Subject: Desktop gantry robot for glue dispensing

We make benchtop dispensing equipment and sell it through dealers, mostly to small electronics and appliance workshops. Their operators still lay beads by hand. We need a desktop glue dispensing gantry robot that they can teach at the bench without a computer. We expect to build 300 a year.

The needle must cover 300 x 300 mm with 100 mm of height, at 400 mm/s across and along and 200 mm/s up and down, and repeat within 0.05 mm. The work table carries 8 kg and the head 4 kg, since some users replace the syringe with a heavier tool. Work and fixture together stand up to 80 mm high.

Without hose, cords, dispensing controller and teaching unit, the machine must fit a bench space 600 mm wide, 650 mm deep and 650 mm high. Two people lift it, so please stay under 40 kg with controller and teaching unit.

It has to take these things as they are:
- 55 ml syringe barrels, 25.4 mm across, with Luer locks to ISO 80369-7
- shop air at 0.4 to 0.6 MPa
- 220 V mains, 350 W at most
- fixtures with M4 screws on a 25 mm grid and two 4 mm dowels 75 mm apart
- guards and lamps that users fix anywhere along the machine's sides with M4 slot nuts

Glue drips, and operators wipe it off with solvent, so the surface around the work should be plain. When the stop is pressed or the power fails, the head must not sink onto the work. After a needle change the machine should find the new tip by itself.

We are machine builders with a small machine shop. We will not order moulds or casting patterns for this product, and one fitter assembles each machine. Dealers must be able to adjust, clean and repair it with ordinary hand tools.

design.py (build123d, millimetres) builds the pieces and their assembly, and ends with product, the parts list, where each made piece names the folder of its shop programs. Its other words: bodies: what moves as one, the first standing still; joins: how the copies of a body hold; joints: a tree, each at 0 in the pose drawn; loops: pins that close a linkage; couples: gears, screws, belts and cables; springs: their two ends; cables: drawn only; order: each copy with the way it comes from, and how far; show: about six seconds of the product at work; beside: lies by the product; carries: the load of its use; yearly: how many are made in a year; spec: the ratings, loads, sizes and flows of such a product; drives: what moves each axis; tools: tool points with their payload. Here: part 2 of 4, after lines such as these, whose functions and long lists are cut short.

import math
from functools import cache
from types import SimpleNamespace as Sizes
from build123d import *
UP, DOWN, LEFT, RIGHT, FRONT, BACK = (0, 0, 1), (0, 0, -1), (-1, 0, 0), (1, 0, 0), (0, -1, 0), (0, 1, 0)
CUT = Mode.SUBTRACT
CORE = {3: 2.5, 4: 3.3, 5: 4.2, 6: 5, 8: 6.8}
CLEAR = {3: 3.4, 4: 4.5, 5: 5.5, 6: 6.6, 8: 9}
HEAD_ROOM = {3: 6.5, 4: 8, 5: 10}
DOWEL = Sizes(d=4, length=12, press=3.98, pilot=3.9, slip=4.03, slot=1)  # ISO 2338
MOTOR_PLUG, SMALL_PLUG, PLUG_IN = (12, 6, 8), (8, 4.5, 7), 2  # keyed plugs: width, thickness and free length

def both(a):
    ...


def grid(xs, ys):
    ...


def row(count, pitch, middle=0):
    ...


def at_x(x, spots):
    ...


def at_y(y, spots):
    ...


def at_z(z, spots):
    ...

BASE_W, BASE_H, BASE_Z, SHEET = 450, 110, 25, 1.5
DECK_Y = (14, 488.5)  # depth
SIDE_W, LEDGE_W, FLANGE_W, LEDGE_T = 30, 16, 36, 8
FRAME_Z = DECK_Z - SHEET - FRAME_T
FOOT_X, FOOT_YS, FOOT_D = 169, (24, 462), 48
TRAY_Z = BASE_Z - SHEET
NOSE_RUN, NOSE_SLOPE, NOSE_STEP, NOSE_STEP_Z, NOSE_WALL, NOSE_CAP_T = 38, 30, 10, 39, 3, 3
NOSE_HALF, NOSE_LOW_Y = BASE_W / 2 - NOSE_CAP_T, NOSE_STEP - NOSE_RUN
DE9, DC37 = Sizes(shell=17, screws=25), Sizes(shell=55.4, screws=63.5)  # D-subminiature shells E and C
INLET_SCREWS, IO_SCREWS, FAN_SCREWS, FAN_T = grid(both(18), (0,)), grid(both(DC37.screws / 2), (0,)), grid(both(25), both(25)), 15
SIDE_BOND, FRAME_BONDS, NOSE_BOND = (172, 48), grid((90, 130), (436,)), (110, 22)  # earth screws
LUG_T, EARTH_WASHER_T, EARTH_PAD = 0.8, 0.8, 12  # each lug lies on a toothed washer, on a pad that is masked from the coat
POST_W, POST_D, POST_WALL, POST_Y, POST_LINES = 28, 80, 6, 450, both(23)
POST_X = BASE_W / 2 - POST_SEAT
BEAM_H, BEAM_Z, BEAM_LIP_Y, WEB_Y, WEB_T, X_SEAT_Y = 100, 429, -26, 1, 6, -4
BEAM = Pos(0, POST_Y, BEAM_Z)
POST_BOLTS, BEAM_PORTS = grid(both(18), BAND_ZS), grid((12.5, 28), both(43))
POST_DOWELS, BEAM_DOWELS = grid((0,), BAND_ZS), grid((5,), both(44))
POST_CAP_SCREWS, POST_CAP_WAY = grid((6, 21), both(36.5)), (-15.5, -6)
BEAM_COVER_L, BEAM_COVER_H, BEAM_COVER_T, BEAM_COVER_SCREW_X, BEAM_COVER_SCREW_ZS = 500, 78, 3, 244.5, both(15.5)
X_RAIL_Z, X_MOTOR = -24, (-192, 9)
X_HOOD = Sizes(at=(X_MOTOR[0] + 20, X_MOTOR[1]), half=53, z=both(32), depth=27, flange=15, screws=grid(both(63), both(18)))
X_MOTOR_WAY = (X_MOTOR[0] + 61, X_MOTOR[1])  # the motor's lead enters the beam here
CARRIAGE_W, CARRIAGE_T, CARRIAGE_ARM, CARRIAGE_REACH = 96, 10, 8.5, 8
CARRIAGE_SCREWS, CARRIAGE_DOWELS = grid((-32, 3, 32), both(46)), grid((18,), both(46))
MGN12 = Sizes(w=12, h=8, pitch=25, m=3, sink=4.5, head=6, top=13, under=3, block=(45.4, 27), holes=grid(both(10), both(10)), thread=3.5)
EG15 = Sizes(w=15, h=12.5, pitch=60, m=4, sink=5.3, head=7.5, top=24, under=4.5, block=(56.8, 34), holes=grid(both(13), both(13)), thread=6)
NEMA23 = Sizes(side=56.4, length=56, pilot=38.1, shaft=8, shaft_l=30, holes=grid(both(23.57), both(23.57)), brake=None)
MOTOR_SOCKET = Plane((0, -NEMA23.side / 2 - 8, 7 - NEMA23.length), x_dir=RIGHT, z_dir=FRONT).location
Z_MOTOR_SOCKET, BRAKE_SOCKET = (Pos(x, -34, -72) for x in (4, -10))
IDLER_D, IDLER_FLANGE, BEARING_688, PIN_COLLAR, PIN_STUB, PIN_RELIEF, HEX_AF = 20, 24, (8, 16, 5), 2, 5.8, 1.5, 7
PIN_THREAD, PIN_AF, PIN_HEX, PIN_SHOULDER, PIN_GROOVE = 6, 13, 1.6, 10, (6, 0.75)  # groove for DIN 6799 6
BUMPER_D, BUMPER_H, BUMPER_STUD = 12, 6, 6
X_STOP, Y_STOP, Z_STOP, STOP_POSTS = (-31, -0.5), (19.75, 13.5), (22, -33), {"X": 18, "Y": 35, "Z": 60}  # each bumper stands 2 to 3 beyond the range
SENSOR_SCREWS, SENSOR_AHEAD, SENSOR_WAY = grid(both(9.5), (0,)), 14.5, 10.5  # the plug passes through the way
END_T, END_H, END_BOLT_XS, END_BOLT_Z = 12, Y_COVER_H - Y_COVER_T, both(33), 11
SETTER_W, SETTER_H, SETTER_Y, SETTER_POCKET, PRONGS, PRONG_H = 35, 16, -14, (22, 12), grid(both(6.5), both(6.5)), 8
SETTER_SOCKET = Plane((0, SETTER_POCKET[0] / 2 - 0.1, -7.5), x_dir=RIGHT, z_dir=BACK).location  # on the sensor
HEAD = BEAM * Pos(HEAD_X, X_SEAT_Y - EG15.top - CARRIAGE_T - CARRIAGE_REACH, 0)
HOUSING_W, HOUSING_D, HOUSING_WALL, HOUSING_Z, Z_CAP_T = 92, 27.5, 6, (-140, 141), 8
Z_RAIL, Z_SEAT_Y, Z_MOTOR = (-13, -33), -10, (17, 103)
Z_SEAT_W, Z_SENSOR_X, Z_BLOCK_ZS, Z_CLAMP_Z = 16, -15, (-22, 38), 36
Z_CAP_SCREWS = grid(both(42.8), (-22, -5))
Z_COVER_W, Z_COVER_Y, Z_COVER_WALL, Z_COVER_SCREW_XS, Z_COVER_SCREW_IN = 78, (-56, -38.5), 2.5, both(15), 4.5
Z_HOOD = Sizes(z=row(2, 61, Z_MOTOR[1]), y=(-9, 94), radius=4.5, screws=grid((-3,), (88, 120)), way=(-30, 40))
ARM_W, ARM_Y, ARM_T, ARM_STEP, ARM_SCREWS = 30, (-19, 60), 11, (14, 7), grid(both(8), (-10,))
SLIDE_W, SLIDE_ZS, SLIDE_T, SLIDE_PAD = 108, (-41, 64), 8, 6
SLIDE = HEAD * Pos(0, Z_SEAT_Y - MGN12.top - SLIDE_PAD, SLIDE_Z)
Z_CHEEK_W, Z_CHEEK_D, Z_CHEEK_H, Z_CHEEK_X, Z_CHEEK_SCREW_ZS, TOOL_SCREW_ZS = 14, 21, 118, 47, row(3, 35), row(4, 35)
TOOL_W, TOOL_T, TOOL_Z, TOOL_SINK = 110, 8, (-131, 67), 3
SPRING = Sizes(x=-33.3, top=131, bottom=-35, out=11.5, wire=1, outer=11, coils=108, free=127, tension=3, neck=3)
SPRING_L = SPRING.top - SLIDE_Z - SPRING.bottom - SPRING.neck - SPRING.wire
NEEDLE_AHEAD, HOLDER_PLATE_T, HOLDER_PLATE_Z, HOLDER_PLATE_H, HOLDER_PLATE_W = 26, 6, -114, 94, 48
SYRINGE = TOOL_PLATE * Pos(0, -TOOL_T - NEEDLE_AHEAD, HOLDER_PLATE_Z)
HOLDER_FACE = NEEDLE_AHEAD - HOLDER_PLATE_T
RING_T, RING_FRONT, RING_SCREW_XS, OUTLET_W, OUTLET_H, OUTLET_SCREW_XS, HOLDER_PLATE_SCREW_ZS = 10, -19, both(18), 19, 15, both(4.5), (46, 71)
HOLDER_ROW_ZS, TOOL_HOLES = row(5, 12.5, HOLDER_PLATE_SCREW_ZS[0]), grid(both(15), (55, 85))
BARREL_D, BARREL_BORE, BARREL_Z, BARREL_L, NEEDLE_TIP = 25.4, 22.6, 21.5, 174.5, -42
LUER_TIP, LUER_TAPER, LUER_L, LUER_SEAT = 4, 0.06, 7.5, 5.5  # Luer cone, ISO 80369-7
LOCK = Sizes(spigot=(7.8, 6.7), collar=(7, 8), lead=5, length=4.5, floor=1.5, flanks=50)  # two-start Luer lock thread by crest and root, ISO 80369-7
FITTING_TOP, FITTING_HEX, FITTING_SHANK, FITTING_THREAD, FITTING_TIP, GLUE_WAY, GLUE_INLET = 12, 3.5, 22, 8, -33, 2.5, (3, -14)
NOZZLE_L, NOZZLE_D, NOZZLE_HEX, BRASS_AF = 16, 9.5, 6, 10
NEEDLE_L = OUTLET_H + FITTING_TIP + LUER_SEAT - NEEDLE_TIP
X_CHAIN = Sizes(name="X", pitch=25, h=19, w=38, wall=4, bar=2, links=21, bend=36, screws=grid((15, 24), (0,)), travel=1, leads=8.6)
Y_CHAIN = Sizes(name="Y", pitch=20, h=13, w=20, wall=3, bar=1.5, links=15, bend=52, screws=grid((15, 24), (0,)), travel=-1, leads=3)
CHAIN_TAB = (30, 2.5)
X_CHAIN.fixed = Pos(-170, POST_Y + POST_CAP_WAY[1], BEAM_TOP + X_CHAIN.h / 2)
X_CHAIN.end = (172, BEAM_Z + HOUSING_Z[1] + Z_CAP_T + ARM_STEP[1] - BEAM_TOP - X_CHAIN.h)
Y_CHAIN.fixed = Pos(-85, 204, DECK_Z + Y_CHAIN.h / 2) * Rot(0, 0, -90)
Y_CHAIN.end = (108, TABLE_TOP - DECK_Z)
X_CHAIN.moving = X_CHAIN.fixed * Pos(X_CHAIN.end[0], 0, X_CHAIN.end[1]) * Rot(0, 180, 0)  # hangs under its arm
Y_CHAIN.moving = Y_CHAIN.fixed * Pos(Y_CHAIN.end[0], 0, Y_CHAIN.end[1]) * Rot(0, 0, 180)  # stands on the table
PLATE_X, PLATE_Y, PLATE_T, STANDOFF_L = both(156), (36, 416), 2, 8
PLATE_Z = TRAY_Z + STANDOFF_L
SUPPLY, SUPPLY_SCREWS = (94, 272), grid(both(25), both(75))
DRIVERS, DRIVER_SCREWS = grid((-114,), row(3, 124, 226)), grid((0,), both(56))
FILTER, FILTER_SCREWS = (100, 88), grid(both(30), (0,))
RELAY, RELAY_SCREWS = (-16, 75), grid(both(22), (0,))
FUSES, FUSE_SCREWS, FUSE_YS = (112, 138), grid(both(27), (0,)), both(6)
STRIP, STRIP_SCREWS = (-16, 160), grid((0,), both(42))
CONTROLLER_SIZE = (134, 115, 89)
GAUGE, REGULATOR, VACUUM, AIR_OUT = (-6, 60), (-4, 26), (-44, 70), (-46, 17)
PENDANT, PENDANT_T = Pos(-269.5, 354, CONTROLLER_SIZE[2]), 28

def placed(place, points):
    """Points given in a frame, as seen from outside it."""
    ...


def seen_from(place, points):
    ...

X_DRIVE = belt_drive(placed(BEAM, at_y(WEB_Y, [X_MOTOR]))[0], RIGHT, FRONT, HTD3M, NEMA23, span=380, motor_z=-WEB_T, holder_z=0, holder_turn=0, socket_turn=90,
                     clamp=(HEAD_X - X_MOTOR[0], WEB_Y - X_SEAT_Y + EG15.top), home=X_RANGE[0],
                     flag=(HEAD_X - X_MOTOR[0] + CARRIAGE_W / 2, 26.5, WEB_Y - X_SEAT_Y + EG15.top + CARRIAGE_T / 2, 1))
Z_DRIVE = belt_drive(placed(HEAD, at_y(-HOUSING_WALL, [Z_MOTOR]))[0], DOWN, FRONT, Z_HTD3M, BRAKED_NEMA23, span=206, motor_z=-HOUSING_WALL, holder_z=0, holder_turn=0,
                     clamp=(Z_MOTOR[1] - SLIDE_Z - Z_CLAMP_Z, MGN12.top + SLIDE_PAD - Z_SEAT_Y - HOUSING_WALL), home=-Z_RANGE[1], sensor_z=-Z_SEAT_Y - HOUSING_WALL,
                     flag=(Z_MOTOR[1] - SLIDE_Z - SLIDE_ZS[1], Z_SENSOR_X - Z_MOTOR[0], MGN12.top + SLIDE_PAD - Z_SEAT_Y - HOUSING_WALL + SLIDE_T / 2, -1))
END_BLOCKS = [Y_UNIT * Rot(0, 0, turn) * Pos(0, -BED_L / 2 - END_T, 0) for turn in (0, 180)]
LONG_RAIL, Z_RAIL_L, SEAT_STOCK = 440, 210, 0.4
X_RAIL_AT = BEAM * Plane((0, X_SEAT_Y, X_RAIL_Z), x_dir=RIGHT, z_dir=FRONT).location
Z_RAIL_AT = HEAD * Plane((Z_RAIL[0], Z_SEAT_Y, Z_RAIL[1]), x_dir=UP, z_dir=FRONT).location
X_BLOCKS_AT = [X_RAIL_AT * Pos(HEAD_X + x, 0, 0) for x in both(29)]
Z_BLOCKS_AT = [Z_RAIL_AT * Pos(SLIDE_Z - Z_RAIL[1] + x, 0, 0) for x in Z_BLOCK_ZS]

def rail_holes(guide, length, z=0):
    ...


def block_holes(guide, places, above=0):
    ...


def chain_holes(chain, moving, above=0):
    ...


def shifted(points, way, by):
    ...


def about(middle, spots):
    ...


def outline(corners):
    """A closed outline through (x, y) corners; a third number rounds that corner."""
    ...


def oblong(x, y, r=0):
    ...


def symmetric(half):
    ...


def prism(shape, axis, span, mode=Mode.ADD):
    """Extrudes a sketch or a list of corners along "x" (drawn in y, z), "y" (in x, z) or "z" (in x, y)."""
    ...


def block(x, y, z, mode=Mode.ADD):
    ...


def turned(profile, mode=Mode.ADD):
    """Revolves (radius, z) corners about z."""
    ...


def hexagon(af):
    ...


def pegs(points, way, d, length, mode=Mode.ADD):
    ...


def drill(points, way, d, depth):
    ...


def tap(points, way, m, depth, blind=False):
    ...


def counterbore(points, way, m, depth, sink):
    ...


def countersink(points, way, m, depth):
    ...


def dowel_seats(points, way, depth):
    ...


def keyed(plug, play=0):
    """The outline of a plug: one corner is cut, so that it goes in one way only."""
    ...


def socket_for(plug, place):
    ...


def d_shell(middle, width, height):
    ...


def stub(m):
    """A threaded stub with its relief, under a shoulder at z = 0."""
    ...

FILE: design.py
def make_right_post_cap():
    d = POST_D / 2
    with BuildPart() as cap:
        prism([(0, -d, 1), (POST_W, -d, 3), (POST_W, d, 3), (0, d, 1)], "z", (0, SHEET))
        drill(at_z(0, POST_CAP_SCREWS), UP, CLEAR[3], SHEET)
    return cap.part


def make_left_post_cap():
    right = make_right_post_cap()
    with BuildPart() as cap:
        mirror(right, Plane.YZ)
        drill([(*POST_CAP_WAY, 0)], UP, 15, SHEET)
    return cap.part


def beam_section(stock=0):
    """A closed box at the back; two lips in front shelter rail and belt."""
    h, back, shoulder = BEAM_H / 2, POST_D / 2, X_RAIL_Z - EG15.w / 2
    with BuildSketch() as section:
        add(outline([(BEAM_LIP_Y, -h, 1), (back, -h, 1), (back, h, 1), (BEAM_LIP_Y, h, 1), (BEAM_LIP_Y, h - 7, 1), (WEB_Y, h - 7, 0.5), (WEB_Y, X_RAIL_Z + 7),
                     (X_SEAT_Y - stock, X_RAIL_Z + 7), (X_SEAT_Y - stock, shoulder + stock), (X_SEAT_Y - 2, shoulder + stock), (X_SEAT_Y - 2, shoulder - 3, 0.5),
                     (WEB_Y, shoulder - 3, 1), (WEB_Y, 7 - h, 1), (BEAM_LIP_Y, 7 - h, 1)]))
        add(outline(oblong((WEB_Y + WEB_T, back - 4), both(h - 12), 0.5)), mode=CUT)
        add(outline(oblong((17.8, 22.8), both(h - 6), 2)), mode=CUT)
        for y, z in BEAM_PORTS:
            with Locations(Location((y, z), -90 if z > 0 else 90)):
                Circle(CORE[6] / 2, mode=CUT)
                Rectangle(6, 2.5, align=(Align.MIN, Align.CENTER), mode=CUT)
    return section.sketch


def make_beam():
    x, z = X_MOTOR
    with BuildPart() as beam:
        prism(beam_section(), "x", both(POST_X))
        for side in both(1):
            tap(at_x(side * POST_X, BEAM_PORTS), (-side, 0, 0), 6, 12)
            dowel_seats(at_x(side * POST_X, BEAM_DOWELS), (-side, 0, 0), DOWEL.length - POST_WALL)
        prism(oblong(row(2, 58, x), row(2, 57.6, z), 4.5), "y", (POST_D / 2 - 4, POST_D / 2), CUT)  # the motor passes the back wall
        drill(at_y(POST_D / 2, [X_MOTOR_WAY]), FRONT, 16, 4)
        drill([(x, WEB_Y, z)], BACK, NEMA23.pilot + 0.2, WEB_T)  # NEMA 23 pilot
        tap(seen_from(BEAM, X_DRIVE.motor_screws), FRONT, 4, WEB_T)
        tap(seen_from(BEAM, X_DRIVE.holder_screws), BACK, 4, WEB_T)
        tap(seen_from(BEAM, X_DRIVE.sensor_screws), BACK, 3, WEB_T)
        drill(seen_from(BEAM, [X_DRIVE.sensor_at.position]), BACK, SENSOR_WAY, WEB_T + 2)
        tap(seen_from(BEAM, placed(X_RAIL_AT, rail_holes(EG15, LONG_RAIL))), BACK, 4, WEB_Y + WEB_T - X_SEAT_Y)
        tap(seen_from(BEAM, chain_holes(X_CHAIN, False)), DOWN, 3, 7)
        tap(at_y(POST_D / 2, about(X_HOOD.at, X_HOOD.screws[2:])), FRONT, 3, 4)
    return beam.part


def beam_cover_section():
    h, t = BEAM_COVER_H / 2, BEAM_COVER_T
    half = [(-t, 26.2), (0.6 - t, 27), (-t, 27.8), (1 - t, h, 0.8), (0, h, 0.5)]
    return outline(half + [(c[0], -c[1], *c[2:]) for c in reversed(half)])


def make_beam_cover():
    with BuildPart() as cover:
        prism(beam_cover_section(), "x", both(BEAM_COVER_L / 2))
        drill(at_y(0, grid(both(BEAM_COVER_SCREW_X), BEAM_COVER_SCREW_ZS)), FRONT, 4.8, BEAM_COVER_T)
    return cover.part


def make_x_motor_cover():
    w, (low, high), d, t = X_HOOD.half, X_HOOD.z, X_HOOD.depth, SHEET
    with BuildPart() as hood:
        prism(symmetric([(w - t, d - t, t), (w - t, 0, 2 * t), (w + X_HOOD.flange, 0), (w + X_HOOD.flange, t), (w, t, t), (w, d, 2 * t)]), "z", (low + 2 * t, high - 2 * t))
        prism([(0.5, low), (d, low, 2 * t), (d, high, 2 * t), (0.5, high), (0.5, high - t), (d - t, high - t, t), (d - t, low + t, t), (0.5, low + t)], "x", both(w - 2 * t))
        drill(at_y(0, X_HOOD.screws), BACK, 3.8, t)
    return hood.part


def make_x_carriage():
    face, back = CARRIAGE_REACH, CARRIAGE_REACH + CARRIAGE_T
    with BuildPart() as carriage:
        block(both(CARRIAGE_W / 2), (0, back), both(BEAM_H / 2))
        block(both(CARRIAGE_W), (0, face), both(BEAM_H / 2 - CARRIAGE_ARM), CUT)  # the beam's cover runs through here
        counterbore(seen_from(HEAD, block_holes(EG15, X_BLOCKS_AT, CARRIAGE_T)), BACK, 4, CARRIAGE_T, 5)
        countersink(shifted(seen_from(HEAD, X_DRIVE.clamp_screws), FRONT, CARRIAGE_T), BACK, 4, CARRIAGE_T)
        drill(seen_from(HEAD, X_DRIVE.jaw_screws), FRONT, HEAD_ROOM[3], CARRIAGE_T)
        tap(at_y(0, CARRIAGE_SCREWS), BACK, 4, 11.5, blind=True)
        drill(at_y(0, CARRIAGE_DOWELS), BACK, 2.98, back)  # ISO 2338 dowels, pressed in
        tap(seen_from(HEAD, X_DRIVE.flag_screws), LEFT, 3, 6, blind=True)
    return carriage.part


# ---------------------------------------------------------------- Z axis
def z_housing_section(stock=0):
    w, t, shoulder = HOUSING_W / 2, HOUSING_WALL, Z_RAIL[0] - MGN12.w / 2
    return outline([(-w, 0, 1), (-w, -HOUSING_D, 1), (t - w, -HOUSING_D, 1), (t - w, -t, 0.5), (shoulder - 3, -t, 0.5), (shoulder - 3, Z_SEAT_Y - 1.5, 0.5),
                    (shoulder + stock, Z_SEAT_Y - 1.5), (shoulder + stock, Z_SEAT_Y - stock), (shoulder + Z_SEAT_W, Z_SEAT_Y - stock), (shoulder + Z_SEAT_W, -t, 0.5),
                    (w - t, -t, 0.5), (w - t, -HOUSING_D, 1), (w, -HOUSING_D, 1), (w, 0, 1)])


def make_z_housing():
    t = HOUSING_WALL
    with BuildPart() as housing:
        prism(z_housing_section(), "z", HOUSING_Z)
        block(row(2, 2 * MGN12.w, Z_RAIL[0]), (Z_SEAT_Y - 2, Z_SEAT_Y), (Z_RAIL[1] + Z_RAIL_L / 2, HOUSING_Z[1]), CUT)  # the shoulder ends under the sensor
        drill(at_y(0, [Z_MOTOR]), FRONT, NEMA23.pilot + 0.2, t)  # NEMA 23 pilot
        tap(seen_from(HEAD, Z_DRIVE.motor_screws), FRONT, 4, t, blind=True)
        countersink(at_y(-t, CARRIAGE_SCREWS), BACK, 4, t)
        drill(at_y(0, CARRIAGE_DOWELS), FRONT, 3.03, t)  # slip fit on the carriage's dowels
        tap(seen_from(HEAD, Z_DRIVE.holder_screws) + [(SPRING.x, -t, SPRING.top)], BACK, 4, t)
        tap(seen_from(HEAD, placed(Z_RAIL_AT, rail_holes(MGN12, Z_RAIL_L)) + Z_DRIVE.sensor_screws), BACK, 3, -Z_SEAT_Y)
        drill(seen_from(HEAD, [Z_DRIVE.sensor_at.position]), BACK, SENSOR_WAY, -Z_SEAT_Y)
        tap(at_z(HOUSING_Z[0], Z_CAP_SCREWS), UP, 3, 6, blind=True)
        tap(at_z(HOUSING_Z[1], Z_CAP_SCREWS), DOWN, 3, 6, blind=True)
        for side in both(1):
            tap(at_x(side * HOUSING_W / 2, Z_HOOD.screws), (-side, 0, 0), 3, 6, blind=True)
    return housing.part


def z_end(screw_z):
    tongue, front = Z_COVER_W / 2 - Z_COVER_WALL - 0.4, Z_COVER_Y[0] + Z_COVER_WALL
    with BuildPart() as end:
        prism(symmetric([(tongue, front, 2), (tongue, Z_COVER_Y[1] + 4, 3.5), (HOUSING_W / 2, Z_COVER_Y[1] + 4, 1), (HOUSING_W / 2, 0, 1)]), "z", (0, Z_CAP_T))
        drill(at_z(0, Z_CAP_SCREWS), UP, CLEAR[3], Z_CAP_T)
        tap(at_z(0, [Z_STOP]), UP, 4, Z_CAP_T)
        tap([(x, front, screw_z) for x in Z_COVER_SCREW_XS], BACK, 3, 7, blind=True)
    return end.part


def make_z_cap():
    plain = z_end(Z_CAP_T - Z_COVER_SCREW_IN)
    with BuildPart() as cap:
        add(plain)
        tap(at_z(0, ARM_SCREWS), UP, 4, Z_CAP_T)
    return cap.part


def make_lower_head_bar():
    plain = z_end(Z_COVER_SCREW_IN)
    with BuildPart() as bar:
        add(plain)
        drill([(*seen_from(HEAD, [Z_DRIVE.tension])[0][:2], 0)], UP, CLEAR[3], Z_CAP_T)  # tension screw of the Z belt
    return bar.part


def z_cover_section():
    w, t, d = Z_COVER_W / 2, Z_COVER_WALL, Z_COVER_Y[1] - Z_COVER_Y[0]
    return outline(symmetric([(29.2, 0), (30, 0.5), (30.8, 0), (w, 0, 2.5), (w, d, 0.8), (w - t, d, 0.8), (w - t, t, 0.8)]))


def z_cover_screws(top):
    beyond = Z_CAP_T - Z_COVER_SCREW_IN
    return at_y(0, grid(Z_COVER_SCREW_XS, (HOUSING_Z[1] + beyond if top else HOUSING_Z[0] - beyond,)))


def make_z_cover():
    with BuildPart() as cover:
        prism(z_cover_section(), "z", (HOUSING_Z[0] - Z_CAP_T, HOUSING_Z[1] + Z_CAP_T))
        drill(z_cover_screws(top=True), BACK, 3.8, Z_COVER_WALL)
        countersink(z_cover_screws(top=False), BACK, 3, Z_COVER_WALL)  # the tool plate passes over these
    return cover.part


def make_z_motor_cover():  # open below and at its back corners, for the motor's heat
    w, high, (front, back), r, t = HOUSING_W / 2, Z_HOOD.z[1], Z_HOOD.y, Z_HOOD.radius, SHEET
    low = Z_HOOD.z[0] + 2 * t
    with BuildPart() as hood:
        prism(symmetric([(w, high - t, r), (w, low), (w + t, low), (w + t, high, r + t)]), "y", (1, back - 2 * t))
        prism([(1, high), (back, high, 2 * t), (back, low), (back - t, low), (back - t, high - t, t), (1, high - t)], "x", both(w - r))
        for side in both(1):
            block((side * w, side * (w + t)), (front, 1), (low, high - r - 2 * t))
        drill(at_x(-w - t, Z_HOOD.screws), RIGHT, 3.8, 2 * (w + t))
        drill([(*Z_HOOD.way, high)], DOWN, 15, t)
    return hood.part


ARM = HEAD * Pos(0, 0, HOUSING_Z[1] + Z_CAP_T)


def make_chain_arm():
    with BuildPart() as arm:
        prism(oblong(both(ARM_W / 2), ARM_Y, 2), "z", (0, ARM_T))
        block(both(ARM_W), (ARM_STEP[0], ARM_Y[1]), (0, ARM_STEP[1]), CUT)
        countersink(at_z(ARM_T, ARM_SCREWS), DOWN, 4, ARM_T)
        tap(seen_from(ARM, chain_holes(X_CHAIN, True)), UP, 3, ARM_T)
    return arm.part


def make_z_slide():
    with BuildPart() as slide:
        block(both(SLIDE_W / 2), (-SLIDE_T, 0), SLIDE_ZS)
        block(row(2, MGN12.block[1], Z_RAIL[0]), (0, SLIDE_PAD), SLIDE_ZS)
        counterbore(seen_from(SLIDE, block_holes(MGN12, Z_BLOCKS_AT, SLIDE_T + SLIDE_PAD)), BACK, 3, SLIDE_T + SLIDE_PAD, 5)
        countersink(shifted(seen_from(SLIDE, Z_DRIVE.clamp_screws), FRONT, SLIDE_T), BACK, 4, SLIDE_T)
        drill(seen_from(SLIDE, Z_DRIVE.jaw_screws), FRONT, HEAD_ROOM[3], SLIDE_T)
        countersink(at_y(0, grid(both(Z_CHEEK_X), Z_CHEEK_SCREW_ZS)), FRONT, 4, SLIDE_T)
        tap([(SPRING.x, 0, SPRING.bottom)], FRONT, 4, SLIDE_T)
        tap(seen_from(SLIDE, Z_DRIVE.flag_screws), DOWN, 3, 6, blind=True)
    return slide.part


def make_z_cheek():
    with BuildPart() as cheek:
        block(both(Z_CHEEK_W / 2), (-Z_CHEEK_D, 0), both(Z_CHEEK_H / 2))
        tap([(0, 0, z) for z in Z_CHEEK_SCREW_ZS], FRONT, 4, 9.5, blind=True)
        tap([(0, -Z_CHEEK_D, z) for z in TOOL_SCREW_ZS], BACK, 5, 12.5, blind=True)
    return cheek.part


def make_spring_post():
    z, r, neck = SPRING.out, SPRING.neck / 2, SPRING.out - SPRING.outer / 2
    with BuildPart() as part:
        turned([*stub(4), (2.5, 0), (2.5, neck), (r, neck), (r, z + 1), (2.5, z + 1), (2.5, z + 2.2), (2.2, z + 2.5), (0, z + 2.5)])
        prism(hexagon(HEX_AF), "z", (0, 4))
    return part.part


def make_z_spring():
    with BuildPart() as spring:
        turned(oblong((SPRING.outer / 2 - SPRING.wire, SPRING.outer / 2), (0, SPRING_L)))
    return spring.part


def make_tool_plate():
    with BuildPart() as plate:
        prism(oblong(both(TOOL_W / 2), TOOL_Z, 1.5), "y", (-TOOL_T, 0))
        counterbore(at_y(-TOOL_T, grid(both(Z_CHEEK_X), TOOL_SCREW_ZS)), BACK, 5, TOOL_T, TOOL_SINK)
        tap([(0, 0, HOLDER_PLATE_Z + z) for z in HOLDER_ROW_ZS], FRONT, 4, TOOL_T)
        tap(at_y(0, about((0, HOLDER_PLATE_Z), TOOL_HOLES)), FRONT, 5, TOOL_T)
    return plate.part


# ---------------------------------------------------------------- syringe holder and outlet
def holder_plate_screws():
    return grid(RING_SCREW_XS, (HOLDER_PLATE_H - RING_T / 2,)) + grid(OUTLET_SCREW_XS, (OUTLET_H / 2,))


def make_syringe_plate():
    w = HOLDER_PLATE_W / 2
    with BuildPart() as plate:
        prism(symmetric([(OUTLET_W / 2, 0, 1), (OUTLET_W / 2, OUTLET_H, 8), (w, 54, 8), (w, HOLDER_PLATE_H, 1)]), "y", (0, HOLDER_PLATE_T))
        countersink(at_y(HOLDER_PLATE_T, holder_plate_screws()), FRONT, 3, HOLDER_PLATE_T)
        countersink([(0, 0, z) for z in HOLDER_PLATE_SCREW_ZS], BACK, 4, HOLDER_PLATE_T)
    return plate.part


def make_syringe_clamp():
    w = HOLDER_PLATE_W / 2
    with BuildPart() as ring:
        prism(symmetric([(w - 6, RING_FRONT), (w, RING_FRONT + 10), (w, HOLDER_FACE)]), "z", (0, RING_T))
        drill([(0, 0, 0)], UP, BARREL_D + 0.2, RING_T)
        tap([(x, HOLDER_FACE, RING_T / 2) for x in RING_SCREW_XS], FRONT, 3, 7, blind=True)
        tap([(0, RING_FRONT, RING_T / 2)], BACK, 4, 10)  # pinch screw
    return ring.part


def make_outlet_block():
    w = OUTLET_W / 2
    with BuildPart() as part:
        prism(symmetric([(w - 3, -9), (w, -6), (w, HOLDER_FACE)]), "z", (0, OUTLET_H))
        drill([(0, 0, 0)], UP, 6.2, OUTLET_H)
        tap([(x, HOLDER_FACE, OUTLET_H / 2) for x in OUTLET_SCREW_XS], FRONT, 3, 7, blind=True)
    return part.part


def luer(from_tip):
    """Radius of the Luer cone."""
    return (LUER_TIP + LUER_TAPER * from_tip) / 2


def lock_thread(crest, root, z, length):
    """Cuts both starts of a Luer lock, upward from z."""
    mouth = crest / 2 + math.copysign(0.1, crest - root)
    wide = LOCK.floor / 2 + abs(mouth - root / 2) * math.tan(math.radians(LOCK.flanks / 2))
    groove = Plane.XZ * outline([(root / 2, z - LOCK.floor / 2), (mouth, z - wide), (mouth, z + wide), (root / 2, z + LOCK.floor / 2)])
    with BuildLine(mode=Mode.PRIVATE) as turn:
        Helix(LOCK.lead, length, root / 2, center=(0, 0, z))
    for start in (Rot(0, 0, 0), Rot(0, 0, 180)):
        sweep(start * groove, start * turn.line, is_frenet=True, mode=CUT)


def make_outlet_fitting():
    """Carries the glue from the barrel's cone to the needle's without a joint."""
    top, end, tip, r, (inlet, step) = FITTING_TOP, -FITTING_SHANK, FITTING_TIP, LOCK.spigot[0] / 2, GLUE_INLET
    with BuildPart() as fitting:
        turned([(0, tip), (luer(0), tip), (luer(LUER_L), tip + LUER_L), (luer(LUER_L), end), (3, end + 0.8), (3, 0), (r, 0), (r, top - 0.5), (r - 0.5, top), (0, top)])
        prism(hexagon(BRASS_AF), "z", (0, FITTING_HEX))
        turned([(0, top), (luer(LUER_SEAT), top), (luer(LUER_SEAT - LUER_L), top - LUER_L), (0, top - LUER_L)], CUT)
        drill([(0, 0, top)], DOWN, inlet, top - step)
        drill([(0, 0, tip)], UP, GLUE_WAY, step - tip)
        lock_thread(*LOCK.spigot, top - LOCK.length, LOCK.length + LOCK.floor)
    return fitting.part


def make_nozzle():
    """The fitting's nut, and the lock collar of the needle."""
    end, r = -NOZZLE_L, NOZZLE_D / 2
    with BuildPart() as nozzle:
        turned([(0, end), (r - 0.2, end), (r, end + 0.2), (r, 0), (0, 0)])
        prism(hexagon(BRASS_AF), "z", (-NOZZLE_HEX, 0))
        drill([(0, 0, end)], UP, LOCK.collar[0], NOZZLE_L - NOZZLE_HEX)
        lock_thread(*LOCK.collar, end - LOCK.floor, LOCK.length + LOCK.floor)
        tap([(0, 0, 0)], DOWN, 6, NOZZLE_HEX)
    return nozzle.part


# ---------------------------------------------------------------- bought: fasteners
@cache
def make_screw(standard, m, length):
    r, c = m / 2, 0.12 * m
    shank = [(0, -length), (r - c, -length), (r, c - length)]
    if standard == "ISO4762":
        head = {3: 2.75, 4: 3.5, 5: 4.25, 6: 5}[m]
        shape, top, key = [(r, 0), (head, 0), (head, 0.9 * m), (head - 0.1 * m, m)], m, {3: 2.5, 4: 3, 5: 4, 6: 5}[m]
    elif standard == "ISO7380":
        top, key = 0.55 * m, {3: 2, 4: 2.5, 5: 3}[m]
        shape = [(r, 0), (0.95 * m, 0), (0.95 * m, 0.08 * m), (0.72 * m, 0.42 * m, 0.9 * m), (0.42 * m, top)]
    elif standard == "ISO10642":
        shape, top, key = [(r, -0.62 * m), (1.12 * m, 0)], 0, {3: 2, 4: 2.5, 5: 3}[m]
    else:
        shape, top, key = [(r, 0)], 0, r
    with BuildPart() as screw:
        turned([*shank, *shape, (0, top)])
        prism(hexagon(key), "z", (top - 0.4 * m, top), CUT)
    return screw.part


def make_nut(m, af, height):
    with BuildPart() as nut:
        prism(hexagon(af), "z", (0, height))
        drill([(0, 0, 0)], UP, m, height)
    return nut.part


def ring(bore, outside, z):
    with BuildPart() as part:
        turned(oblong((bore / 2, outside / 2), z))
    return part.part


def make_outer_ring():
    with BuildPart() as part:
        turned([(5.35, 0.3), (6.7, 0.3), (6.7, 0), (8, 0), (8, 5), (6.7, 5), (6.7, 4.7), (5.35, 4.7)])
    return part.part


def make_idler_spacer(belt):
    return ring(8.1, 10.5, (BEARING_688[2], belt.width + 3 - BEARING_688[2]))


def make_dowel(d):
    r, c, end = d / 2, d / 10, DOWEL.length
    with BuildPart() as pin:
        turned([(0, 0), (r - c, 0), (r, c), (r, end - c), (r - c, end), (0, end)])
    return pin.part


def make_e_clip():
    with BuildPart() as clip:
        turned(oblong((PIN_GROOVE[0] / 2, 6), (0, 0.7)))
        block((0, 7), both(2.6), (0, 0.7), CUT)
    return clip.part


def make_toothed_washer():
    with BuildPart() as washer:
        with BuildSketch():
            Circle(4)
            Circle(2.15, mode=CUT)
            with PolarLocations(4, 10):
                Rectangle(1.8, 0.9, mode=CUT)
        extrude(amount=EARTH_WASHER_T)
    return washer.part


def make_clinch_nut():
    with BuildPart() as nut:
        turned([(2, -0.9), (2.7, -0.9), (2.7, 0), (3.95, 0), (3.95, 2), (2, 2)])
    return nut.part


def make_flange_nut():
    with BuildPart() as nut:
        prism(hexagon(7), "z", (0, 4.5))
        turned([(0, 0), (5, 0), (5, 0.8), (3.4, 1.5), (0, 1.5)])
        drill([(0, 0, 0)], UP, 4, 4.5)
    return nut.part


def make_stud(length):
    with BuildPart() as stud:
        turned([(0, 0), (2, 0), (2, length - 0.5), (1.5, length), (0, length)])
    return stud.part


def make_jack_screw():
    with BuildPart() as screw:
        prism(hexagon(4.8), "z", (0, 5))
        pegs([(0, 0, 0)], DOWN, 3, 6)
        drill([(0, 0, 5)], DOWN, 2.6, 4)
    return screw.part


def make_foot():
    r = FOOT_D / 2
    with BuildPart() as foot:
        turned([(0, 0), (r, 0, 2), (r, 6, 2), (15, 16, 3), (13, TRAY_Z), (4, TRAY_Z), (4, TRAY_Z + 13), (3, TRAY_Z + 14), (0, TRAY_Z + 14)])
    return foot.part


def make_grommet():
    with BuildPart() as grommet:
        turned([(5.7, -1.3), (8.9, -1.3, 0.8), (8.9, 0), (7.5, 0), (7.5, SHEET), (8.9, SHEET), (8.9, SHEET + 1.3, 0.8), (5.7, SHEET + 1.3)])
    return grommet.part


def make_cable_bush(bore, hole, length, collar=0):
    with BuildPart() as bush:
        turned(oblong((bore / 2, (hole - 0.4) / 2), (0, length)))
        turned(oblong((bore / 2, (hole + (0.08 if hole > 10 else 0.04)) / 2), (0, 6)))  # tight in the first wall
        if collar:
            turned(oblong((bore / 2, hole / 2 + collar), (-collar, 0)))
    return bush.part


def make_bumper():
    with BuildPart() as bumper:
        turned([(0, -BUMPER_STUD), (2, -BUMPER_STUD), (2, 0), (BUMPER_D / 2, 0), (BUMPER_D / 2, BUMPER_H, 0.5), (0, BUMPER_H)])
    return bumper.part


def make_stop_post(length):
    with BuildPart() as spacer:
        prism(hexagon(HEX_AF), "z", (0, length))
        pegs([(0, 0, 0)], DOWN, 4, BUMPER_STUD)
        tap([(0, 0, length)], DOWN, 4, 8)
    return spacer.part


# ---------------------------------------------------------------- bought: guides and drives
def rail_section(guide, play=0):
    w, h = guide.w / 2 + play, guide.h
    return symmetric([(w, 0), (w, h - 4 + play), (w - 1.2, h - 3 + play), (w - 1.2, h - 2.2 - play), (w, h - 1.2 - play), (w, h + play)])


def make_rail(guide, length):
    with BuildPart() as rail:
        prism(rail_section(guide), "x", both(length / 2))
        drill(rail_holes(guide, length, guide.h), DOWN, guide.m + 0.5, guide.h)
        drill(rail_holes(guide, length, guide.h), DOWN, guide.head, guide.sink)
    return rail.part


def make_guide_block(guide):
    length, width = guide.block
    with BuildPart() as part:
        block(both(length / 2 - 6.5), both(width / 2), (guide.under, guide.top))
        prism(oblong(both(width / 2 - 0.4), (guide.under, guide.top - 0.5), 1), "x", both(length / 2))  # ball returns and wipers
        prism(rail_section(guide, 0.02), "x", both(length), CUT)
        tap(at_z(guide.top, guide.holes), DOWN, guide.m, guide.thread)
    return part.part


def rotor_profile(motor, gap):
    r, core, journal, end, tip = motor.shaft / 2 + gap, 0.27 * motor.side + gap, motor.shaft + gap / 10, -motor.length, motor.shaft_l
    tail = [(0, end + 3 - gap)]
    if motor.brake:  # the shaft runs on to the brake's disc
        disc = motor.brake.disc / 2 + gap
        tail = [(0, end - 10 - gap), (disc, end - 10 - gap), (disc, end - 6 + gap), (r, end - 6 + gap), (r, end + 3 - gap)]
    return [*tail, (journal, end + 3 - gap), (journal, end + 11 - gap), (core, end + 11 - gap), (core, gap - 11), (journal, gap - 11), (journal, gap - 3), (r, gap - 3),
            (r, tip - 0.5), (r - 0.5, tip), (0, tip)]


def make_stepper(motor):
    s, end = motor.side / 2, -motor.length
    with BuildPart() as case:
        prism(oblong(both(s), both(s), 4), "z", (-5, 0))
        for inset, z in ((0, (-11, -5)), (0.3, (end + 13, -11)), (0, (end, end + 13))):  # end bells and laminations
            e = s - inset
            prism(symmetric([(19, -e), (19, -19, 4), (e, -19), (e, 19), (19, 19, 4), (19, e)]), "z", z)
        drill(at_z(0, motor.holes), DOWN, 5, 5)
        if not motor.brake:
            block(both(8), (MOTOR_SOCKET.position.Y, -s), (end + 1, end + 13))
            socket_for(MOTOR_PLUG, MOTOR_SOCKET)
        pegs([(0, 0, 0)], UP, motor.pilot, 1.6)
        turned(rotor_profile(motor, 0.2), CUT)
    return case.part


def make_brake(motor):
    """Springs close it on the rotor's disc, and 24 V open it. The box at its side has the sockets of motor and brake."""
    end = -motor.length
    with BuildPart() as brake:
        pegs([(0, 0, end)], DOWN, motor.brake.d, motor.brake.length)
        block((-16, 12), (-40, -21), (end - motor.brake.length + 2, BRAKE_SOCKET.position.Z))
        socket_for(MOTOR_PLUG, Z_MOTOR_SOCKET)
        socket_for(SMALL_PLUG, BRAKE_SOCKET)
        turned(rotor_profile(motor, 0.2), CUT)
    return brake.part


def make_rotor(motor):
    with BuildPart() as rotor:
        turned(rotor_profile(motor, 0))
        block((motor.shaft / 2 - 0.5, 9), both(9), (3, motor.shaft_l), CUT)
        block(both(9), (motor.shaft / 2 - 0.5, 9), (3, motor.shaft_l), CUT)
    return rotor.part


def make_plug(plug):
    with BuildPart() as part:
        prism(keyed(plug), "z", (-PLUG_IN, plug[2]))
    return part.part


def hub_middle(belt):
    return -(belt.width + 3 + belt.hub[1]) / 2

def make_pulley(belt):
    half = (belt.width + 1) / 2
    with BuildPart() as pulley:
        with BuildSketch():
            Circle(belt.d / 2)
            with PolarLocations(belt.d / 2 - 0.2, belt.teeth):
                Circle(belt.groove[0] / 2 - 0.05, mode=CUT)
        extrude(amount=half, both=True)
        pegs([(0, 0, half), (0, 0, -half - 1)], UP, belt.flange, 1)
        pegs([(0, 0, -half - 1)], DOWN, *belt.hub)
        drill([(0, 0, half + 1)], DOWN, belt.bore + 0.02, 40)
        for way in (RIGHT, BACK):
            tap([(0, 0, hub_middle(belt))], way, belt.set_screw, belt.hub[0])
    return pulley.part


def make_belt(drive):
    belt = drive.belt
    turn = 2 * math.atan((IDLER_D - belt.d) / 2 / drive.span)
    slack, side = Vector(-math.sin(turn), -math.cos(turn)), math.copysign(1, drive.span)
    a, b = Vector(0, 0), Vector(drive.span, (belt.d - IDLER_D) / 2)
    with BuildPart() as loop:
        with BuildSketch():
            for more, mode in ((belt.back, Mode.ADD), (0, CUT)):
                r, q = belt.d / 2 + more, IDLER_D / 2 + more
                with BuildLine():
                    Line((0, r), (drive.span, r))
                    ThreePointArc((drive.span, r), b + (side * q, 0), b + slack * q)
                    Line(b + slack * q, a + slack * r)
                    ThreePointArc(a + slack * r, (-side * r, 0), (0, r))
                make_face(mode=mode)
        extrude(amount=belt.width / 2, both=True)
    return loop.part


def make_home_sensor():
    with BuildPart() as sensor:
        prism(oblong(both(13), both(6.7), 2), "z", (0, 3))
        block(both(3), both(6.7), (3, 15.4))
        block(both(3), both(2.5), (6.4, 15.4), CUT)
        drill(at_z(0, SENSOR_SCREWS), UP, 3.5, 3)
        socket_for(SMALL_PLUG, Rot(180, 0, 0))
    return sensor.part


def make_needle_sensor():
    side, depth = SETTER_POCKET
    with BuildPart() as sensor:
        prism(oblong(both(side / 2 - 0.1), both(side / 2 - 0.1), 3.5), "z", (1 - depth, 0))
        pegs(at_z(0, PRONGS), UP, 4.6, PRONG_H)
        socket_for(SMALL_PLUG, SETTER_SOCKET)
    return sensor.part


def make_sensor_pad():
    with BuildPart() as pad:
        prism(oblong(both(SETTER_POCKET[0] / 2), both(SETTER_POCKET[0] / 2), 3.5), "z", (0, 1.5))
    return pad.part


def make_cable_saddle():
    with BuildPart() as saddle:
        prism([(-4, 0), (9, 0), (9, 10, 3), (4, 10), (4, 12), (-4, 12)], "y", both(4))
        drill([(0, 0, 0)], UP, CLEAR[4], 12)
        drill([(5.5, -4, Y_CHAIN.h / 2)], BACK, 3.4, 8)
        block(row(2, 2.6, 5.5), both(4), (0, Y_CHAIN.h / 2), CUT)  # open below, to go on over the lead
    return saddle.part


# ---------------------------------------------------------------- bought: cable chains
def chain_plates(chain, x, reach, pins):
    """A pair of side plates about the joint at x: the inner ones carry pins, the outer ones their holes."""
    r, out, half = chain.h / 2, chain.w / 2, chain.wall / 2
    layer = (out - chain.wall, out - half - 0.1) if pins else (out - half + 0.1, out)
    tip = x - math.copysign(r, reach)
    for side in both(1):
        prism([(tip, -r, r), (x + reach, -r), (x + reach, r), (tip, r, r)], "y", sorted(side * y for y in layer))
        pegs([(x, side * layer[0], 0)], (0, side, 0), 0.3 * chain.h + (0 if pins else 0.4), chain.wall - 0.3, Mode.ADD if pins else CUT)


def chain_walls(chain, x):
    for side in both(1):
        block(x, (side * (chain.w / 2 - chain.wall), side * chain.w / 2), both(chain.h / 2))


def make_chain_link(chain):
    r, p, inside = chain.h / 2, chain.pitch, both(chain.w / 2 - chain.wall)
    with BuildPart() as link:
        chain_walls(chain, (r + 0.4, p - r - 0.4))
        chain_plates(chain, 0, p / 2, pins=False)
        chain_plates(chain, p, -p / 2, pins=True)
        block((r + 0.4, p - 1), inside, (-r, chain.bar - r))
        block((r + 0.4, p - 4), inside, (r - chain.bar, r))
    return link.part


def make_chain_bracket(chain, pins):
    r, (length, t) = chain.h / 2, CHAIN_TAB
    with BuildPart() as bracket:
        chain_walls(chain, (r + 0.4, length - 8))
        chain_plates(chain, 0, r + 1, pins)
        block((r + 0.4, length), both(chain.w / 2), (-r, t - r))
        for side in both(1):
            block((length - 2.4, length), (side * chain.leads / 2, side * (chain.leads / 2 + 4)), (t - r, 3.5))  # strain relief
        countersink(at_z(t - r, chain.screws), DOWN, 3, t)
    return bracket.part


def chain_headings(chain, travel=0):
    """The direction of each link with the axis moved by travel: flat, round the loop, and flat again."""
    headings = lambda start, bend: [min(max((k + 1 - start) * bend, 0), 180) for k in range(chain.links)]
    reach = lambda f, start, bend: chain.pitch * sum(f(math.radians(h)) for h in headings(start, bend))
    start, bend = chain.links / 3, chain.bend
    for _ in range(60):
        start += (chain.end[0] + chain.travel * travel - reach(math.cos, start, bend)) / (2 * chain.pitch)
        bend *= reach(math.sin, start, bend) / chain.end[1]
    return headings(start, bend)


def chain_bends(chain, travel=0):
    headings = chain_headings(chain, travel)
    return [b - a for a, b in zip([0] + headings, headings)]


def chain_places(chain):
    places = [chain.fixed * Pos(-chain.pitch, 0, 0)]
    for bend in chain_bends(chain):
        places.append(places[-1] * Pos(chain.pitch, 0, 0) * Rot(0, -bend, 0))
    return places[1:]


# ---------------------------------------------------------------- bought: panel parts (the panel's face at z = 0) and electrics
def make_push_button():
    with BuildPart() as button:
        turned([(0, -32), (8, -32), (8, -20), (9.5, -20), (9.5, 0), (11, 0), (11, 0.8), (9.2, 2.2), (7.4, 2.2), (7.4, 1), (7, 1), (7, 2.4, 0.5), (0, 2.4)])
    return button.part


def make_stop_switch():
    with BuildPart() as switch:
        turned([(0, -32), (7.5, -32), (7.5, -14), (8, -14), (8, 0), (9.2, 0), (9.2, 6, 0.5), (4, 6), (4, 10), (0, 10)])
    return switch.part


def make_stop_mushroom():
    """Its skirt hangs over the switch's neck, with room for a stroke of 2."""
    with BuildPart() as knob:
        turned([(0, 10), (9.5, 10), (9.5, 2.4), (11, 2.4, 0.5), (11.5, 8.5, 2), (14.5, 11, 1.5), (14.5, 15.5, 2.5), (7, 17, 25), (0, 17)])
    return knob.part


def make_rocker_switch():
    with BuildPart() as switch:
        prism(oblong(both(15.5), both(12.5), 1.5), "z", (0, 2.5))
        chamfer(switch.edges().group_by(Axis.Z)[-1], 1)
        prism(oblong(both(13.9), both(10.9), 2.1), "z", (-20, 0))
        prism(symmetric([(13.9, -10), (14.5, -NOSE_WALL)]), "y", both(4))  # catches
        for x in both(12.5):
            block(row(2, 1, x), both(11), (-16, -1), CUT)
        block(both(11), both(9), (-1, 2.5), CUT)
        for x, y in grid(both(6), both(5)):
            block(row(2, 0.8, x), row(2, 6.3, y), (-28, -20))
    return switch.part


def make_rocker_paddle():
    with BuildPart() as paddle:
        prism([(-10.8, -1), (10.8, -1), (10.8, 7, 0.8), (0, 4, 20), (-10.8, 3.5, 0.8)], "y", both(8.8))
    return paddle.part


def make_d_sub_shell(size):
    with BuildPart() as shell:
        prism(oblong(both(size.screws / 2 + 3), both(6.3), 1), "z", (0, 1))
        prism(d_shell((0, 0), size.shell, 8.6), "z", (-6, 6))
        prism(d_shell((0, 0), size.shell - 1.2, 7.4), "z", (-6, 6), CUT)
        prism(d_shell((0, 0), size.shell, 8.6), "z", (0.25, 0.75), CUT)
        drill(at_z(0, grid(both(size.screws / 2), (0,))), UP, 3.3, 1)
    return shell.part


def make_d_sub_insert(size, pins):
    with BuildPart() as insert:
        prism(d_shell((0, 0), size.shell - 1.2, 7.4), "z", (-10, 6.2))
        prism(d_shell((0, 0), size.shell, 8.6), "z", (0.25, 0.75))  # rib, caught between the shell's halves
        drill(at_z(6.2, grid(row(pins // 2 + 1, 2.77), (1.42,)) + grid(row(pins // 2, 2.77), (-1.42,))), DOWN, 1.2, 4)
    return insert.part


def make_round_socket(pins):
    with BuildPart() as socket:
        turned([(0, -12), (6, -12), (6, -8), (8, -8), (8, 0), (9.5, 0), (9.5, 1.5), (8, 1.5), (8, 7), (6.5, 7), (6.5, 0), (0, 0)])
        with PolarLocations(3, pins):
            Cylinder(0.75, 5, align=(Align.CENTER, Align.CENTER, Align.MIN))
    return socket.part


def make_round_plug():
    with BuildPart() as plug:
        turned([(0, 7), (8, 7), (8, 2), (9.2, 2), (9.2, 10), (7, 11), (7, 24), (4, 30), (0, 30)])
    return plug.part


def make_mains_inlet():
    with BuildPart() as inlet:
        prism(symmetric([(15, -17, 3), (25, 0, 6), (15, 17, 3)]), "z", (0, 3))
        prism(oblong(both(13.5), both(15.5), 2), "z", (-20, 0))
        prism(symmetric([(12, -3), (12, 8), (7, 13)]), "z", (-13, 3), CUT)  # IEC 60320 C14
        block(both(11), (-14, -6), (2, 3), CUT)  # fuse drawer
        for x, y in ((-7, 3), (7, 3), (0, 8)):
            block(row(2, 2, x), row(2, 4, y), (-28, 0))
        drill(at_z(0, INLET_SCREWS), UP, CLEAR[3], 3)
    return inlet.part


def make_earth_lug():
    with BuildPart() as lug:
        prism(oblong((-4, 14), both(4), 3.9), "z", (0, LUG_T))
        block((8, 14), both(3), (0, 4))
        drill([(0, 0, 0)], UP, 4.3, 1)
    return lug.part


def make_fan():
    with BuildPart() as fan:
        prism(oblong(both(30), both(30), 4), "z", (0, FAN_T))
        drill([(0, 0, 0)], UP, 57, FAN_T)
        pegs([(0, 0, 0)], UP, 25, 14)
        block(both(29), both(1.5), (0, 2))
        block(both(1.5), both(29), (0, 2))
        with Locations((0, 0, 8.5)), PolarLocations(19, 7):
            Box(16, 11, 1, rotation=(40, 0, 0))
        drill(at_z(0, FAN_SCREWS), UP, 3.6, FAN_T)
    return fan.part


def make_power_supply():
    with BuildPart() as supply:
        block(both(57.5), both(107.5), (0, 30))
        block(both(56.5), (-91, 106.5), (6, 29), CUT)
        block(both(56.5), (-107.5, -92), (6, 30), CUT)
        block(both(44), (-106, -92), (6, 17))  # terminals
        with Locations(*[(x, -99, 19) for x in row(10, 9.5)]):
            Box(1.2, 14, 4)
        with Locations(*at_z(30, grid(row(9, 6), (50,)))):
            Box(3, 50, 4, mode=CUT)
        tap(at_z(0, SUPPLY_SCREWS), UP, 4, 5)
    return supply.part


def make_stepper_driver():
    with BuildPart() as driver:
        block(both(37.5), both(59), (0, 4))
        block((-37.5, 27), both(51), (4, 34))
        block((-36, 25.5), both(49.5), (10, 32.5), CUT)
        for y in ((-46, -14), (14, 46)):
            block((27, 37.5), y, (4, 21))  # plug-in terminals: signals, then supply and windings
        drill(at_z(0, DRIVER_SCREWS), UP, CLEAR[4], 4)
    return driver.part


def footed(size, screws):
    """A case that stands on a flange with two screw holes."""
    (w, d, h), (x, y) = size, screws[-1]
    prism(oblong(both(max(x + 5, w / 2)), both(max(y + 5, d / 2)), 3), "z", (0, 2))
    prism(oblong(both(w / 2), both(d / 2), 3), "z", (2, h))
    drill(at_z(0, screws), UP, CLEAR[4], 2)


def make_mains_filter():
    with BuildPart() as part:
        footed((46, 50, 28), FILTER_SCREWS)
    return part.part


def make_filter_terminal():
    with BuildPart() as terminal:
        prism(oblong(both(5), both(3), 1), "z", (0, 6))
        block(both(3.8), both(1.2), (5.5, 6), CUT)
    return terminal.part


def make_relay():
    with BuildPart() as relay:
        footed((32, 28, 26), RELAY_SCREWS)
        with Locations(*at_z(29, grid(both(9), both(8)))):
            Box(6.3, 0.8, 6)
    return relay.part


def make_fuse_block():
    with BuildPart() as holder:
        footed((42, 24, 16), FUSE_SCREWS)
        with Locations(*at_z(19, grid(both(17), FUSE_YS))):
            Box(0.8, 6.3, 6)
        for y in FUSE_YS:
            prism(oblong(both(9.5), row(2, 5, y), 1), "z", (16, 28))
    return holder.part


def make_terminal_strip():
    with BuildPart() as strip:
        footed((24, 74, 12), STRIP_SCREWS)
        with Locations(*[(0, y, 15) for y in row(7, 11)]):
            Box(24, 1.5, 6)
        pegs(at_z(12, grid(both(6), row(6, 11))), UP, 3.5, LUG_T)
        pegs(at_z(14.5, grid(both(6), row(6, 11))), DOWN, 7, 2.5 - LUG_T)
    return strip.part


def make_strip_jumper(poles):
    with BuildPart() as jumper:
        block(both(2), row(2, 11 * poles - 7), (18, 18 + LUG_T))
        for y in row(poles, 11):
            block((1.2, 2), row(2, 4, y), (12, 18))
            block((1.2, 9.5), row(2, 7, y), (12, 12 + LUG_T))  # eye under the terminal's screw
            drill([(6, y, 12)], UP, 3.7, LUG_T)
    return jumper.part


# ---------------------------------------------------------------- bought: syringe (z from the tip of the barrel's cone)
def make_barrel():
    r, bore, top, collar = BARREL_D / 2, BARREL_BORE / 2, BARREL_L, LOCK.collar[0] / 2
    with BuildPart() as barrel:
        prism(oblong(both(20), both(13), 9), "z", (top - 2.5, top))
        turned([(0, 0), (luer(0), 0), (luer(8), 8), (collar, 8), (collar, 2.1), (5.2, 2.1), (5.2, 9.5), (r, 13, 2), (r, top), (0, top)])
        turned([(0, 0), (GLUE_WAY / 2, 0), (GLUE_WAY / 2, 10), (bore, 14.5), (bore, top), (0, top)], CUT)
        lock_thread(*LOCK.collar, -0.15, 7)
    return barrel.part


def make_piston():
    r = BARREL_BORE / 2
    with BuildPart() as piston:
        turned([(0, 0), (r, 5), (r, 17), (r - 0.8, 17), (r - 0.8, 5.8), (0, 1.2)])
    return piston.part


def make_air_cap():
    r = BARREL_BORE / 2 - 0.15
    with BuildPart() as cap:
        prism(symmetric([(20.5, 0), (20.5, -2.55), (17, -2.55), (19, -7, 1), (26, -7, 2), (26, 5, 3), (6, 9)]), "y", both(9))  # bayonet yoke
        turned([(0, -10), (r - 1, -10), (r, -9), (r, -7), (r - 1.45, -7), (r - 1.45, -4.3), (r, -4.3), (r, 0), (14, 0), (14, 6, 2), (4, 10), (4, 15), (3, 16),
                (5, 19, 2), (5, 24, 2), (3.2, 26), (0, 26)])
        drill([(0, 0, -10)], UP, 3.5, 36)
    return cap.part


def make_o_ring():
    with BuildPart() as seal:
        Torus(10.7, 1)
    return seal.part


def make_needle():
    hub, top, seat = 12.7, NEEDLE_L, NEEDLE_L - LUER_SEAT
    with BuildPart() as needle:
        turned([(0, 0), (0.55, 0), (0.55, hub), (1.5, hub), (2.8, seat - 5), (3, top - 3), (3, top), (0, top)])
        block(both(3.75), both(1), (top - 0.6, top))  # lugs
        turned([(0, 0), (0.35, 0), (0.35, hub + 2), (luer(-2), seat - 1), (luer(LUER_SEAT - 1), top), (0, top)], CUT)  # the lock draws the hub 1 mm up the cone
    return needle.part


# ---------------------------------------------------------------- bought: dispensing controller and teach pendant
def controller_face(inset=0):
    w, _, h = CONTROLLER_SIZE
    return oblong(both(w / 2 - inset), (inset, h - inset), 6 - inset)


def pad(middle, w, h, r, y, mode=Mode.ADD):
    prism(oblong(row(2, w, middle[0]), row(2, h, middle[1]), r), "y", y, mode)


def make_controller_case():
    depth = CONTROLLER_SIZE[1]
    with BuildPart() as case:
        prism(controller_face(), "y", (3, depth))
        prism(controller_face(1.2), "y", (3, depth - 1.2), CUT)
        pegs([(-46, depth - 6, 60), (20, depth - 6, 25)], BACK, 13, 18)  # air inlet and trigger socket
    return case.part


def make_controller_front():
    with BuildPart() as front:
        prism(controller_face(), "y", (0, 3))
    return front.part


def make_controller_panel():
    with BuildPart() as panel:
        prism([(-29, 6, 12), (66, 6, 7), (66, 82, 7), (-29, 82, 12)], "y", (-2.5, 0))
        fillet(panel.edges().group_by(Axis.Y)[0], 2)
        pad((24, 20.5), 9, 9, 1, (-5.5, -2.5))  # mode key
    return panel.part


def make_controller_gauge():
    with BuildPart() as gauge:
        pad(GAUGE, 28, 28, 2, (-7, -2.5))
        drill(at_y(-7, [GAUGE]), BACK, 23, 2)
        with Locations(Plane(at_y(-5, [GAUGE])[0], x_dir=RIGHT, z_dir=FRONT).location), PolarLocations(9.5, 9, -45, 270, endpoint=True):
            Box(2.5, 0.5, 0.6, mode=CUT)
    return gauge.part


def make_controller_pointer():
    with BuildPart() as pointer:
        prism(about(GAUGE, [(-9, -3), (4, -0.5), (3, 2.5)]), "y", (-6, -5))
    return pointer.part


def fluted_knob(spot, d, y):
    pegs(at_y(y[1], [spot]), FRONT, d, y[1] - y[0])
    drill(at_y(y[0], about(spot, [(d / 2 * math.cos(k * math.pi / 6), d / 2 * math.sin(k * math.pi / 6)) for k in range(12)])), BACK, d / 10, 0.6 * (y[1] - y[0]))


def make_regulator_knob():
    with BuildPart() as knob:
        pegs(at_y(-2.5, [REGULATOR]), FRONT, 27, 5)
        fluted_knob(REGULATOR, 22, (-27, -7.5))
        drill(at_y(-27, [REGULATOR]), BACK, 11, 0.6)
    return knob.part


def make_vacuum_knob():
    with BuildPart() as knob:
        fluted_knob(VACUUM, 12, (-12, 0))
    return knob.part


def make_controller_tile(w, h, r, proud):
    with BuildPart() as tile:
        pad((0, 0), w, h, r, (-2.5 - proud, -2.5))
    return tile.part


def make_regulator():
    with BuildPart() as body:
        pegs(at_y(3, [REGULATOR]), BACK, 24, 12)
        pad(REGULATOR, 26, 26, 3, (15, 38))
    return body.part


def make_solenoid_valve():
    with BuildPart() as valve:
        block((-55, -37), (55, 80), (1.2, 27))
        block((-54, -38), (80, 104), (3, 25))  # coil
    return valve.part


def make_transformer():
    with BuildPart() as transformer:
        block((22, 62), (72, 90), (1.2, 35))
        prism(oblong((30, 54), (64, 98), 4), "z", (7, 29))
    return transformer.part


def make_timer_module():
    with BuildPart() as module:
        block((14, 62), (11, 12.6), (10, 80))
        pegs(at_y(3, grid((18, 58), (14, 76))), BACK, 5, 8)
        block((24, 44), (12.6, 27), (45, 60))
    return module.part


def pendant_face(inset=0, foot=0):
    return symmetric([(42 - inset, foot, 3), (42 - inset, 117, 30), (50.5 - inset, 141, 30), (50.5 - inset, 214 - inset / 2, 3), (0, 233 - inset, 125 - 3 * inset)])


def make_pendant_case():
    with BuildPart() as case:
        prism(pendant_face(), "y", (0, PENDANT_T))
        fillet(case.edges().filter_by(Axis.Y, reverse=True), 2.5)
        prism(symmetric([(28, 215), (25, 236, 7), (0, 244, 55)]), "y", (10, 16))  # hanging loop
        prism(symmetric([(21.5, 225.5), (20.5, 233, 4), (0, 239.5, 45)]), "y", (10, 16), CUT)
        prism(pendant_face(7, 11), "y", (0, PENDANT_T - 2.5), CUT)
    return case.part


def make_pendant_front():
    with BuildPart() as front:
        prism(pendant_face(4.5, 8), "y", (-2.5, 0))
    return front.part


def make_pendant_bezel():
    with BuildPart() as bezel:
        pad((0, 166), 71, 57, 1.5, (-3.5, -2.5))
        pad((0, 166), 63, 48, 0, (-3.5, -2.5), CUT)
    return bezel.part


def make_pendant_screen():
    with BuildPart() as screen:
        pad((0, 166), 63, 48, 0, (-3, -2.5))
    return screen.part


def make_pendant_keypad():
    columns, keys = row(4, 13.6), (-5.2, -3.2)
    with BuildPart() as keypad:
        pad((0, 63.5), 58, 103, 4, (-3.2, -2.5))
        for spot in grid(columns, row(4, 10.8, 38)) + grid(columns[3:], (67, 79, 91)):
            pad(spot, 11.5, 9, 1.5, keys)
        for spot in grid((columns[0] - 1, columns[2] + 1), (66, 92)):
            pad(spot, 9.5, 9, 2, keys)
        for x, w in ((columns[0], 12), (0, 18), (columns[3], 12)):
            pad((x, 105), w, 11, 3, keys)
        pad((columns[1], 79), 13, 12, 2, keys)
        for u, v in ((1, 0), (0, 1), (-1, 0), (0, -1)):  # jog arrows
            prism(about((columns[1], 79), [(8.5 * u + 5.5 * v, 8.5 * v - 5.5 * u), (18.5 * u, 18.5 * v), (8.5 * u - 5.5 * v, 8.5 * v + 5.5 * u)]), "y", keys)
    return keypad.part


def make_pendant_plug():
    with BuildPart() as plug:
        prism(symmetric([(6, 0, 2), (16, 18, 3), (16, 38, 1)]), "z", (0, 15))
        prism(d_shell((0, 7.5), DE9.shell + 1.2, 9.8), "y", (38, 44))
        prism(d_shell((0, 7.5), DE9.shell + 0.2, 8.8), "y", (38, 44), CUT)
    return plug.part


# ---------------------------------------------------------------- places
BASE = Pos(0, 0, BASE_Z)
NOSE_WALL_AT = BASE * Pos(0, NOSE_LOW_Y, 0) * Rot(90, 0, 0)
PANEL_Y = DECK_Y[1] + SHEET
POSTS = [Pos(x, POST_Y, BASE_Z) for x in both(POST_X)]
X_HOOD_AT = BEAM * Pos(X_HOOD.at[0], POST_D / 2, X_HOOD.at[1])
Z_COVER_AT = HEAD * Pos(0, Z_COVER_Y[0], 0)
HOLDER_PLATE = SYRINGE * Pos(0, HOLDER_FACE, 0)
RING = SYRINGE * Pos(0, 0, HOLDER_PLATE_H - RING_T)
OUTLET = SYRINGE * Rot(0, 0, 30)
AIR_CAP = SYRINGE * Pos(0, 0, BARREL_Z + BARREL_L)
SPRING_AT = SLIDE * Pos(SPRING.x, SPRING.out, SPRING.bottom + (SPRING.neck + SPRING.wire) / 2)
BOARD_Z = PLATE_Z + STANDOFF_L
X_STOPS = [BEAM * Plane((side * POST_X, *X_STOP), z_dir=(-side, 0, 0)).location for side in both(1)]
Y_STOPS = [end * Plane(at_y(END_T, [Y_STOP])[0], z_dir=BACK).location for end in END_BLOCKS]
Z_STOPS = [HEAD * Plane((*Z_STOP, HOUSING_Z[1]), z_dir=DOWN).location, HEAD * Pos(*Z_STOP, HOUSING_Z[0])]
BUMPERS_AT = [seat * Pos(0, 0, STOP_POSTS.get(n, 0)) for seat, n in zip(X_STOPS + Y_STOPS + Z_STOPS, ("X", "X", "Y", None, "Z", None))]
FRAME_PADS = [Pos(x, y, FRAME_Z) * Rot(180, 0, 0) for x, y in FRAME_BONDS]
SCREW_PADS = [Pos(*SIDE_BOND, BASE_Z + LEDGE_T) * Rot(0, 0, 90), Pos(*NOSE_BOND, FRAME_Z - LEDGE_T) * Rot(180, 0, 0), *FRAME_PADS]
SCREW_LUGS = [place * Pos(0, 0, EARTH_WASHER_T) for place in SCREW_PADS]
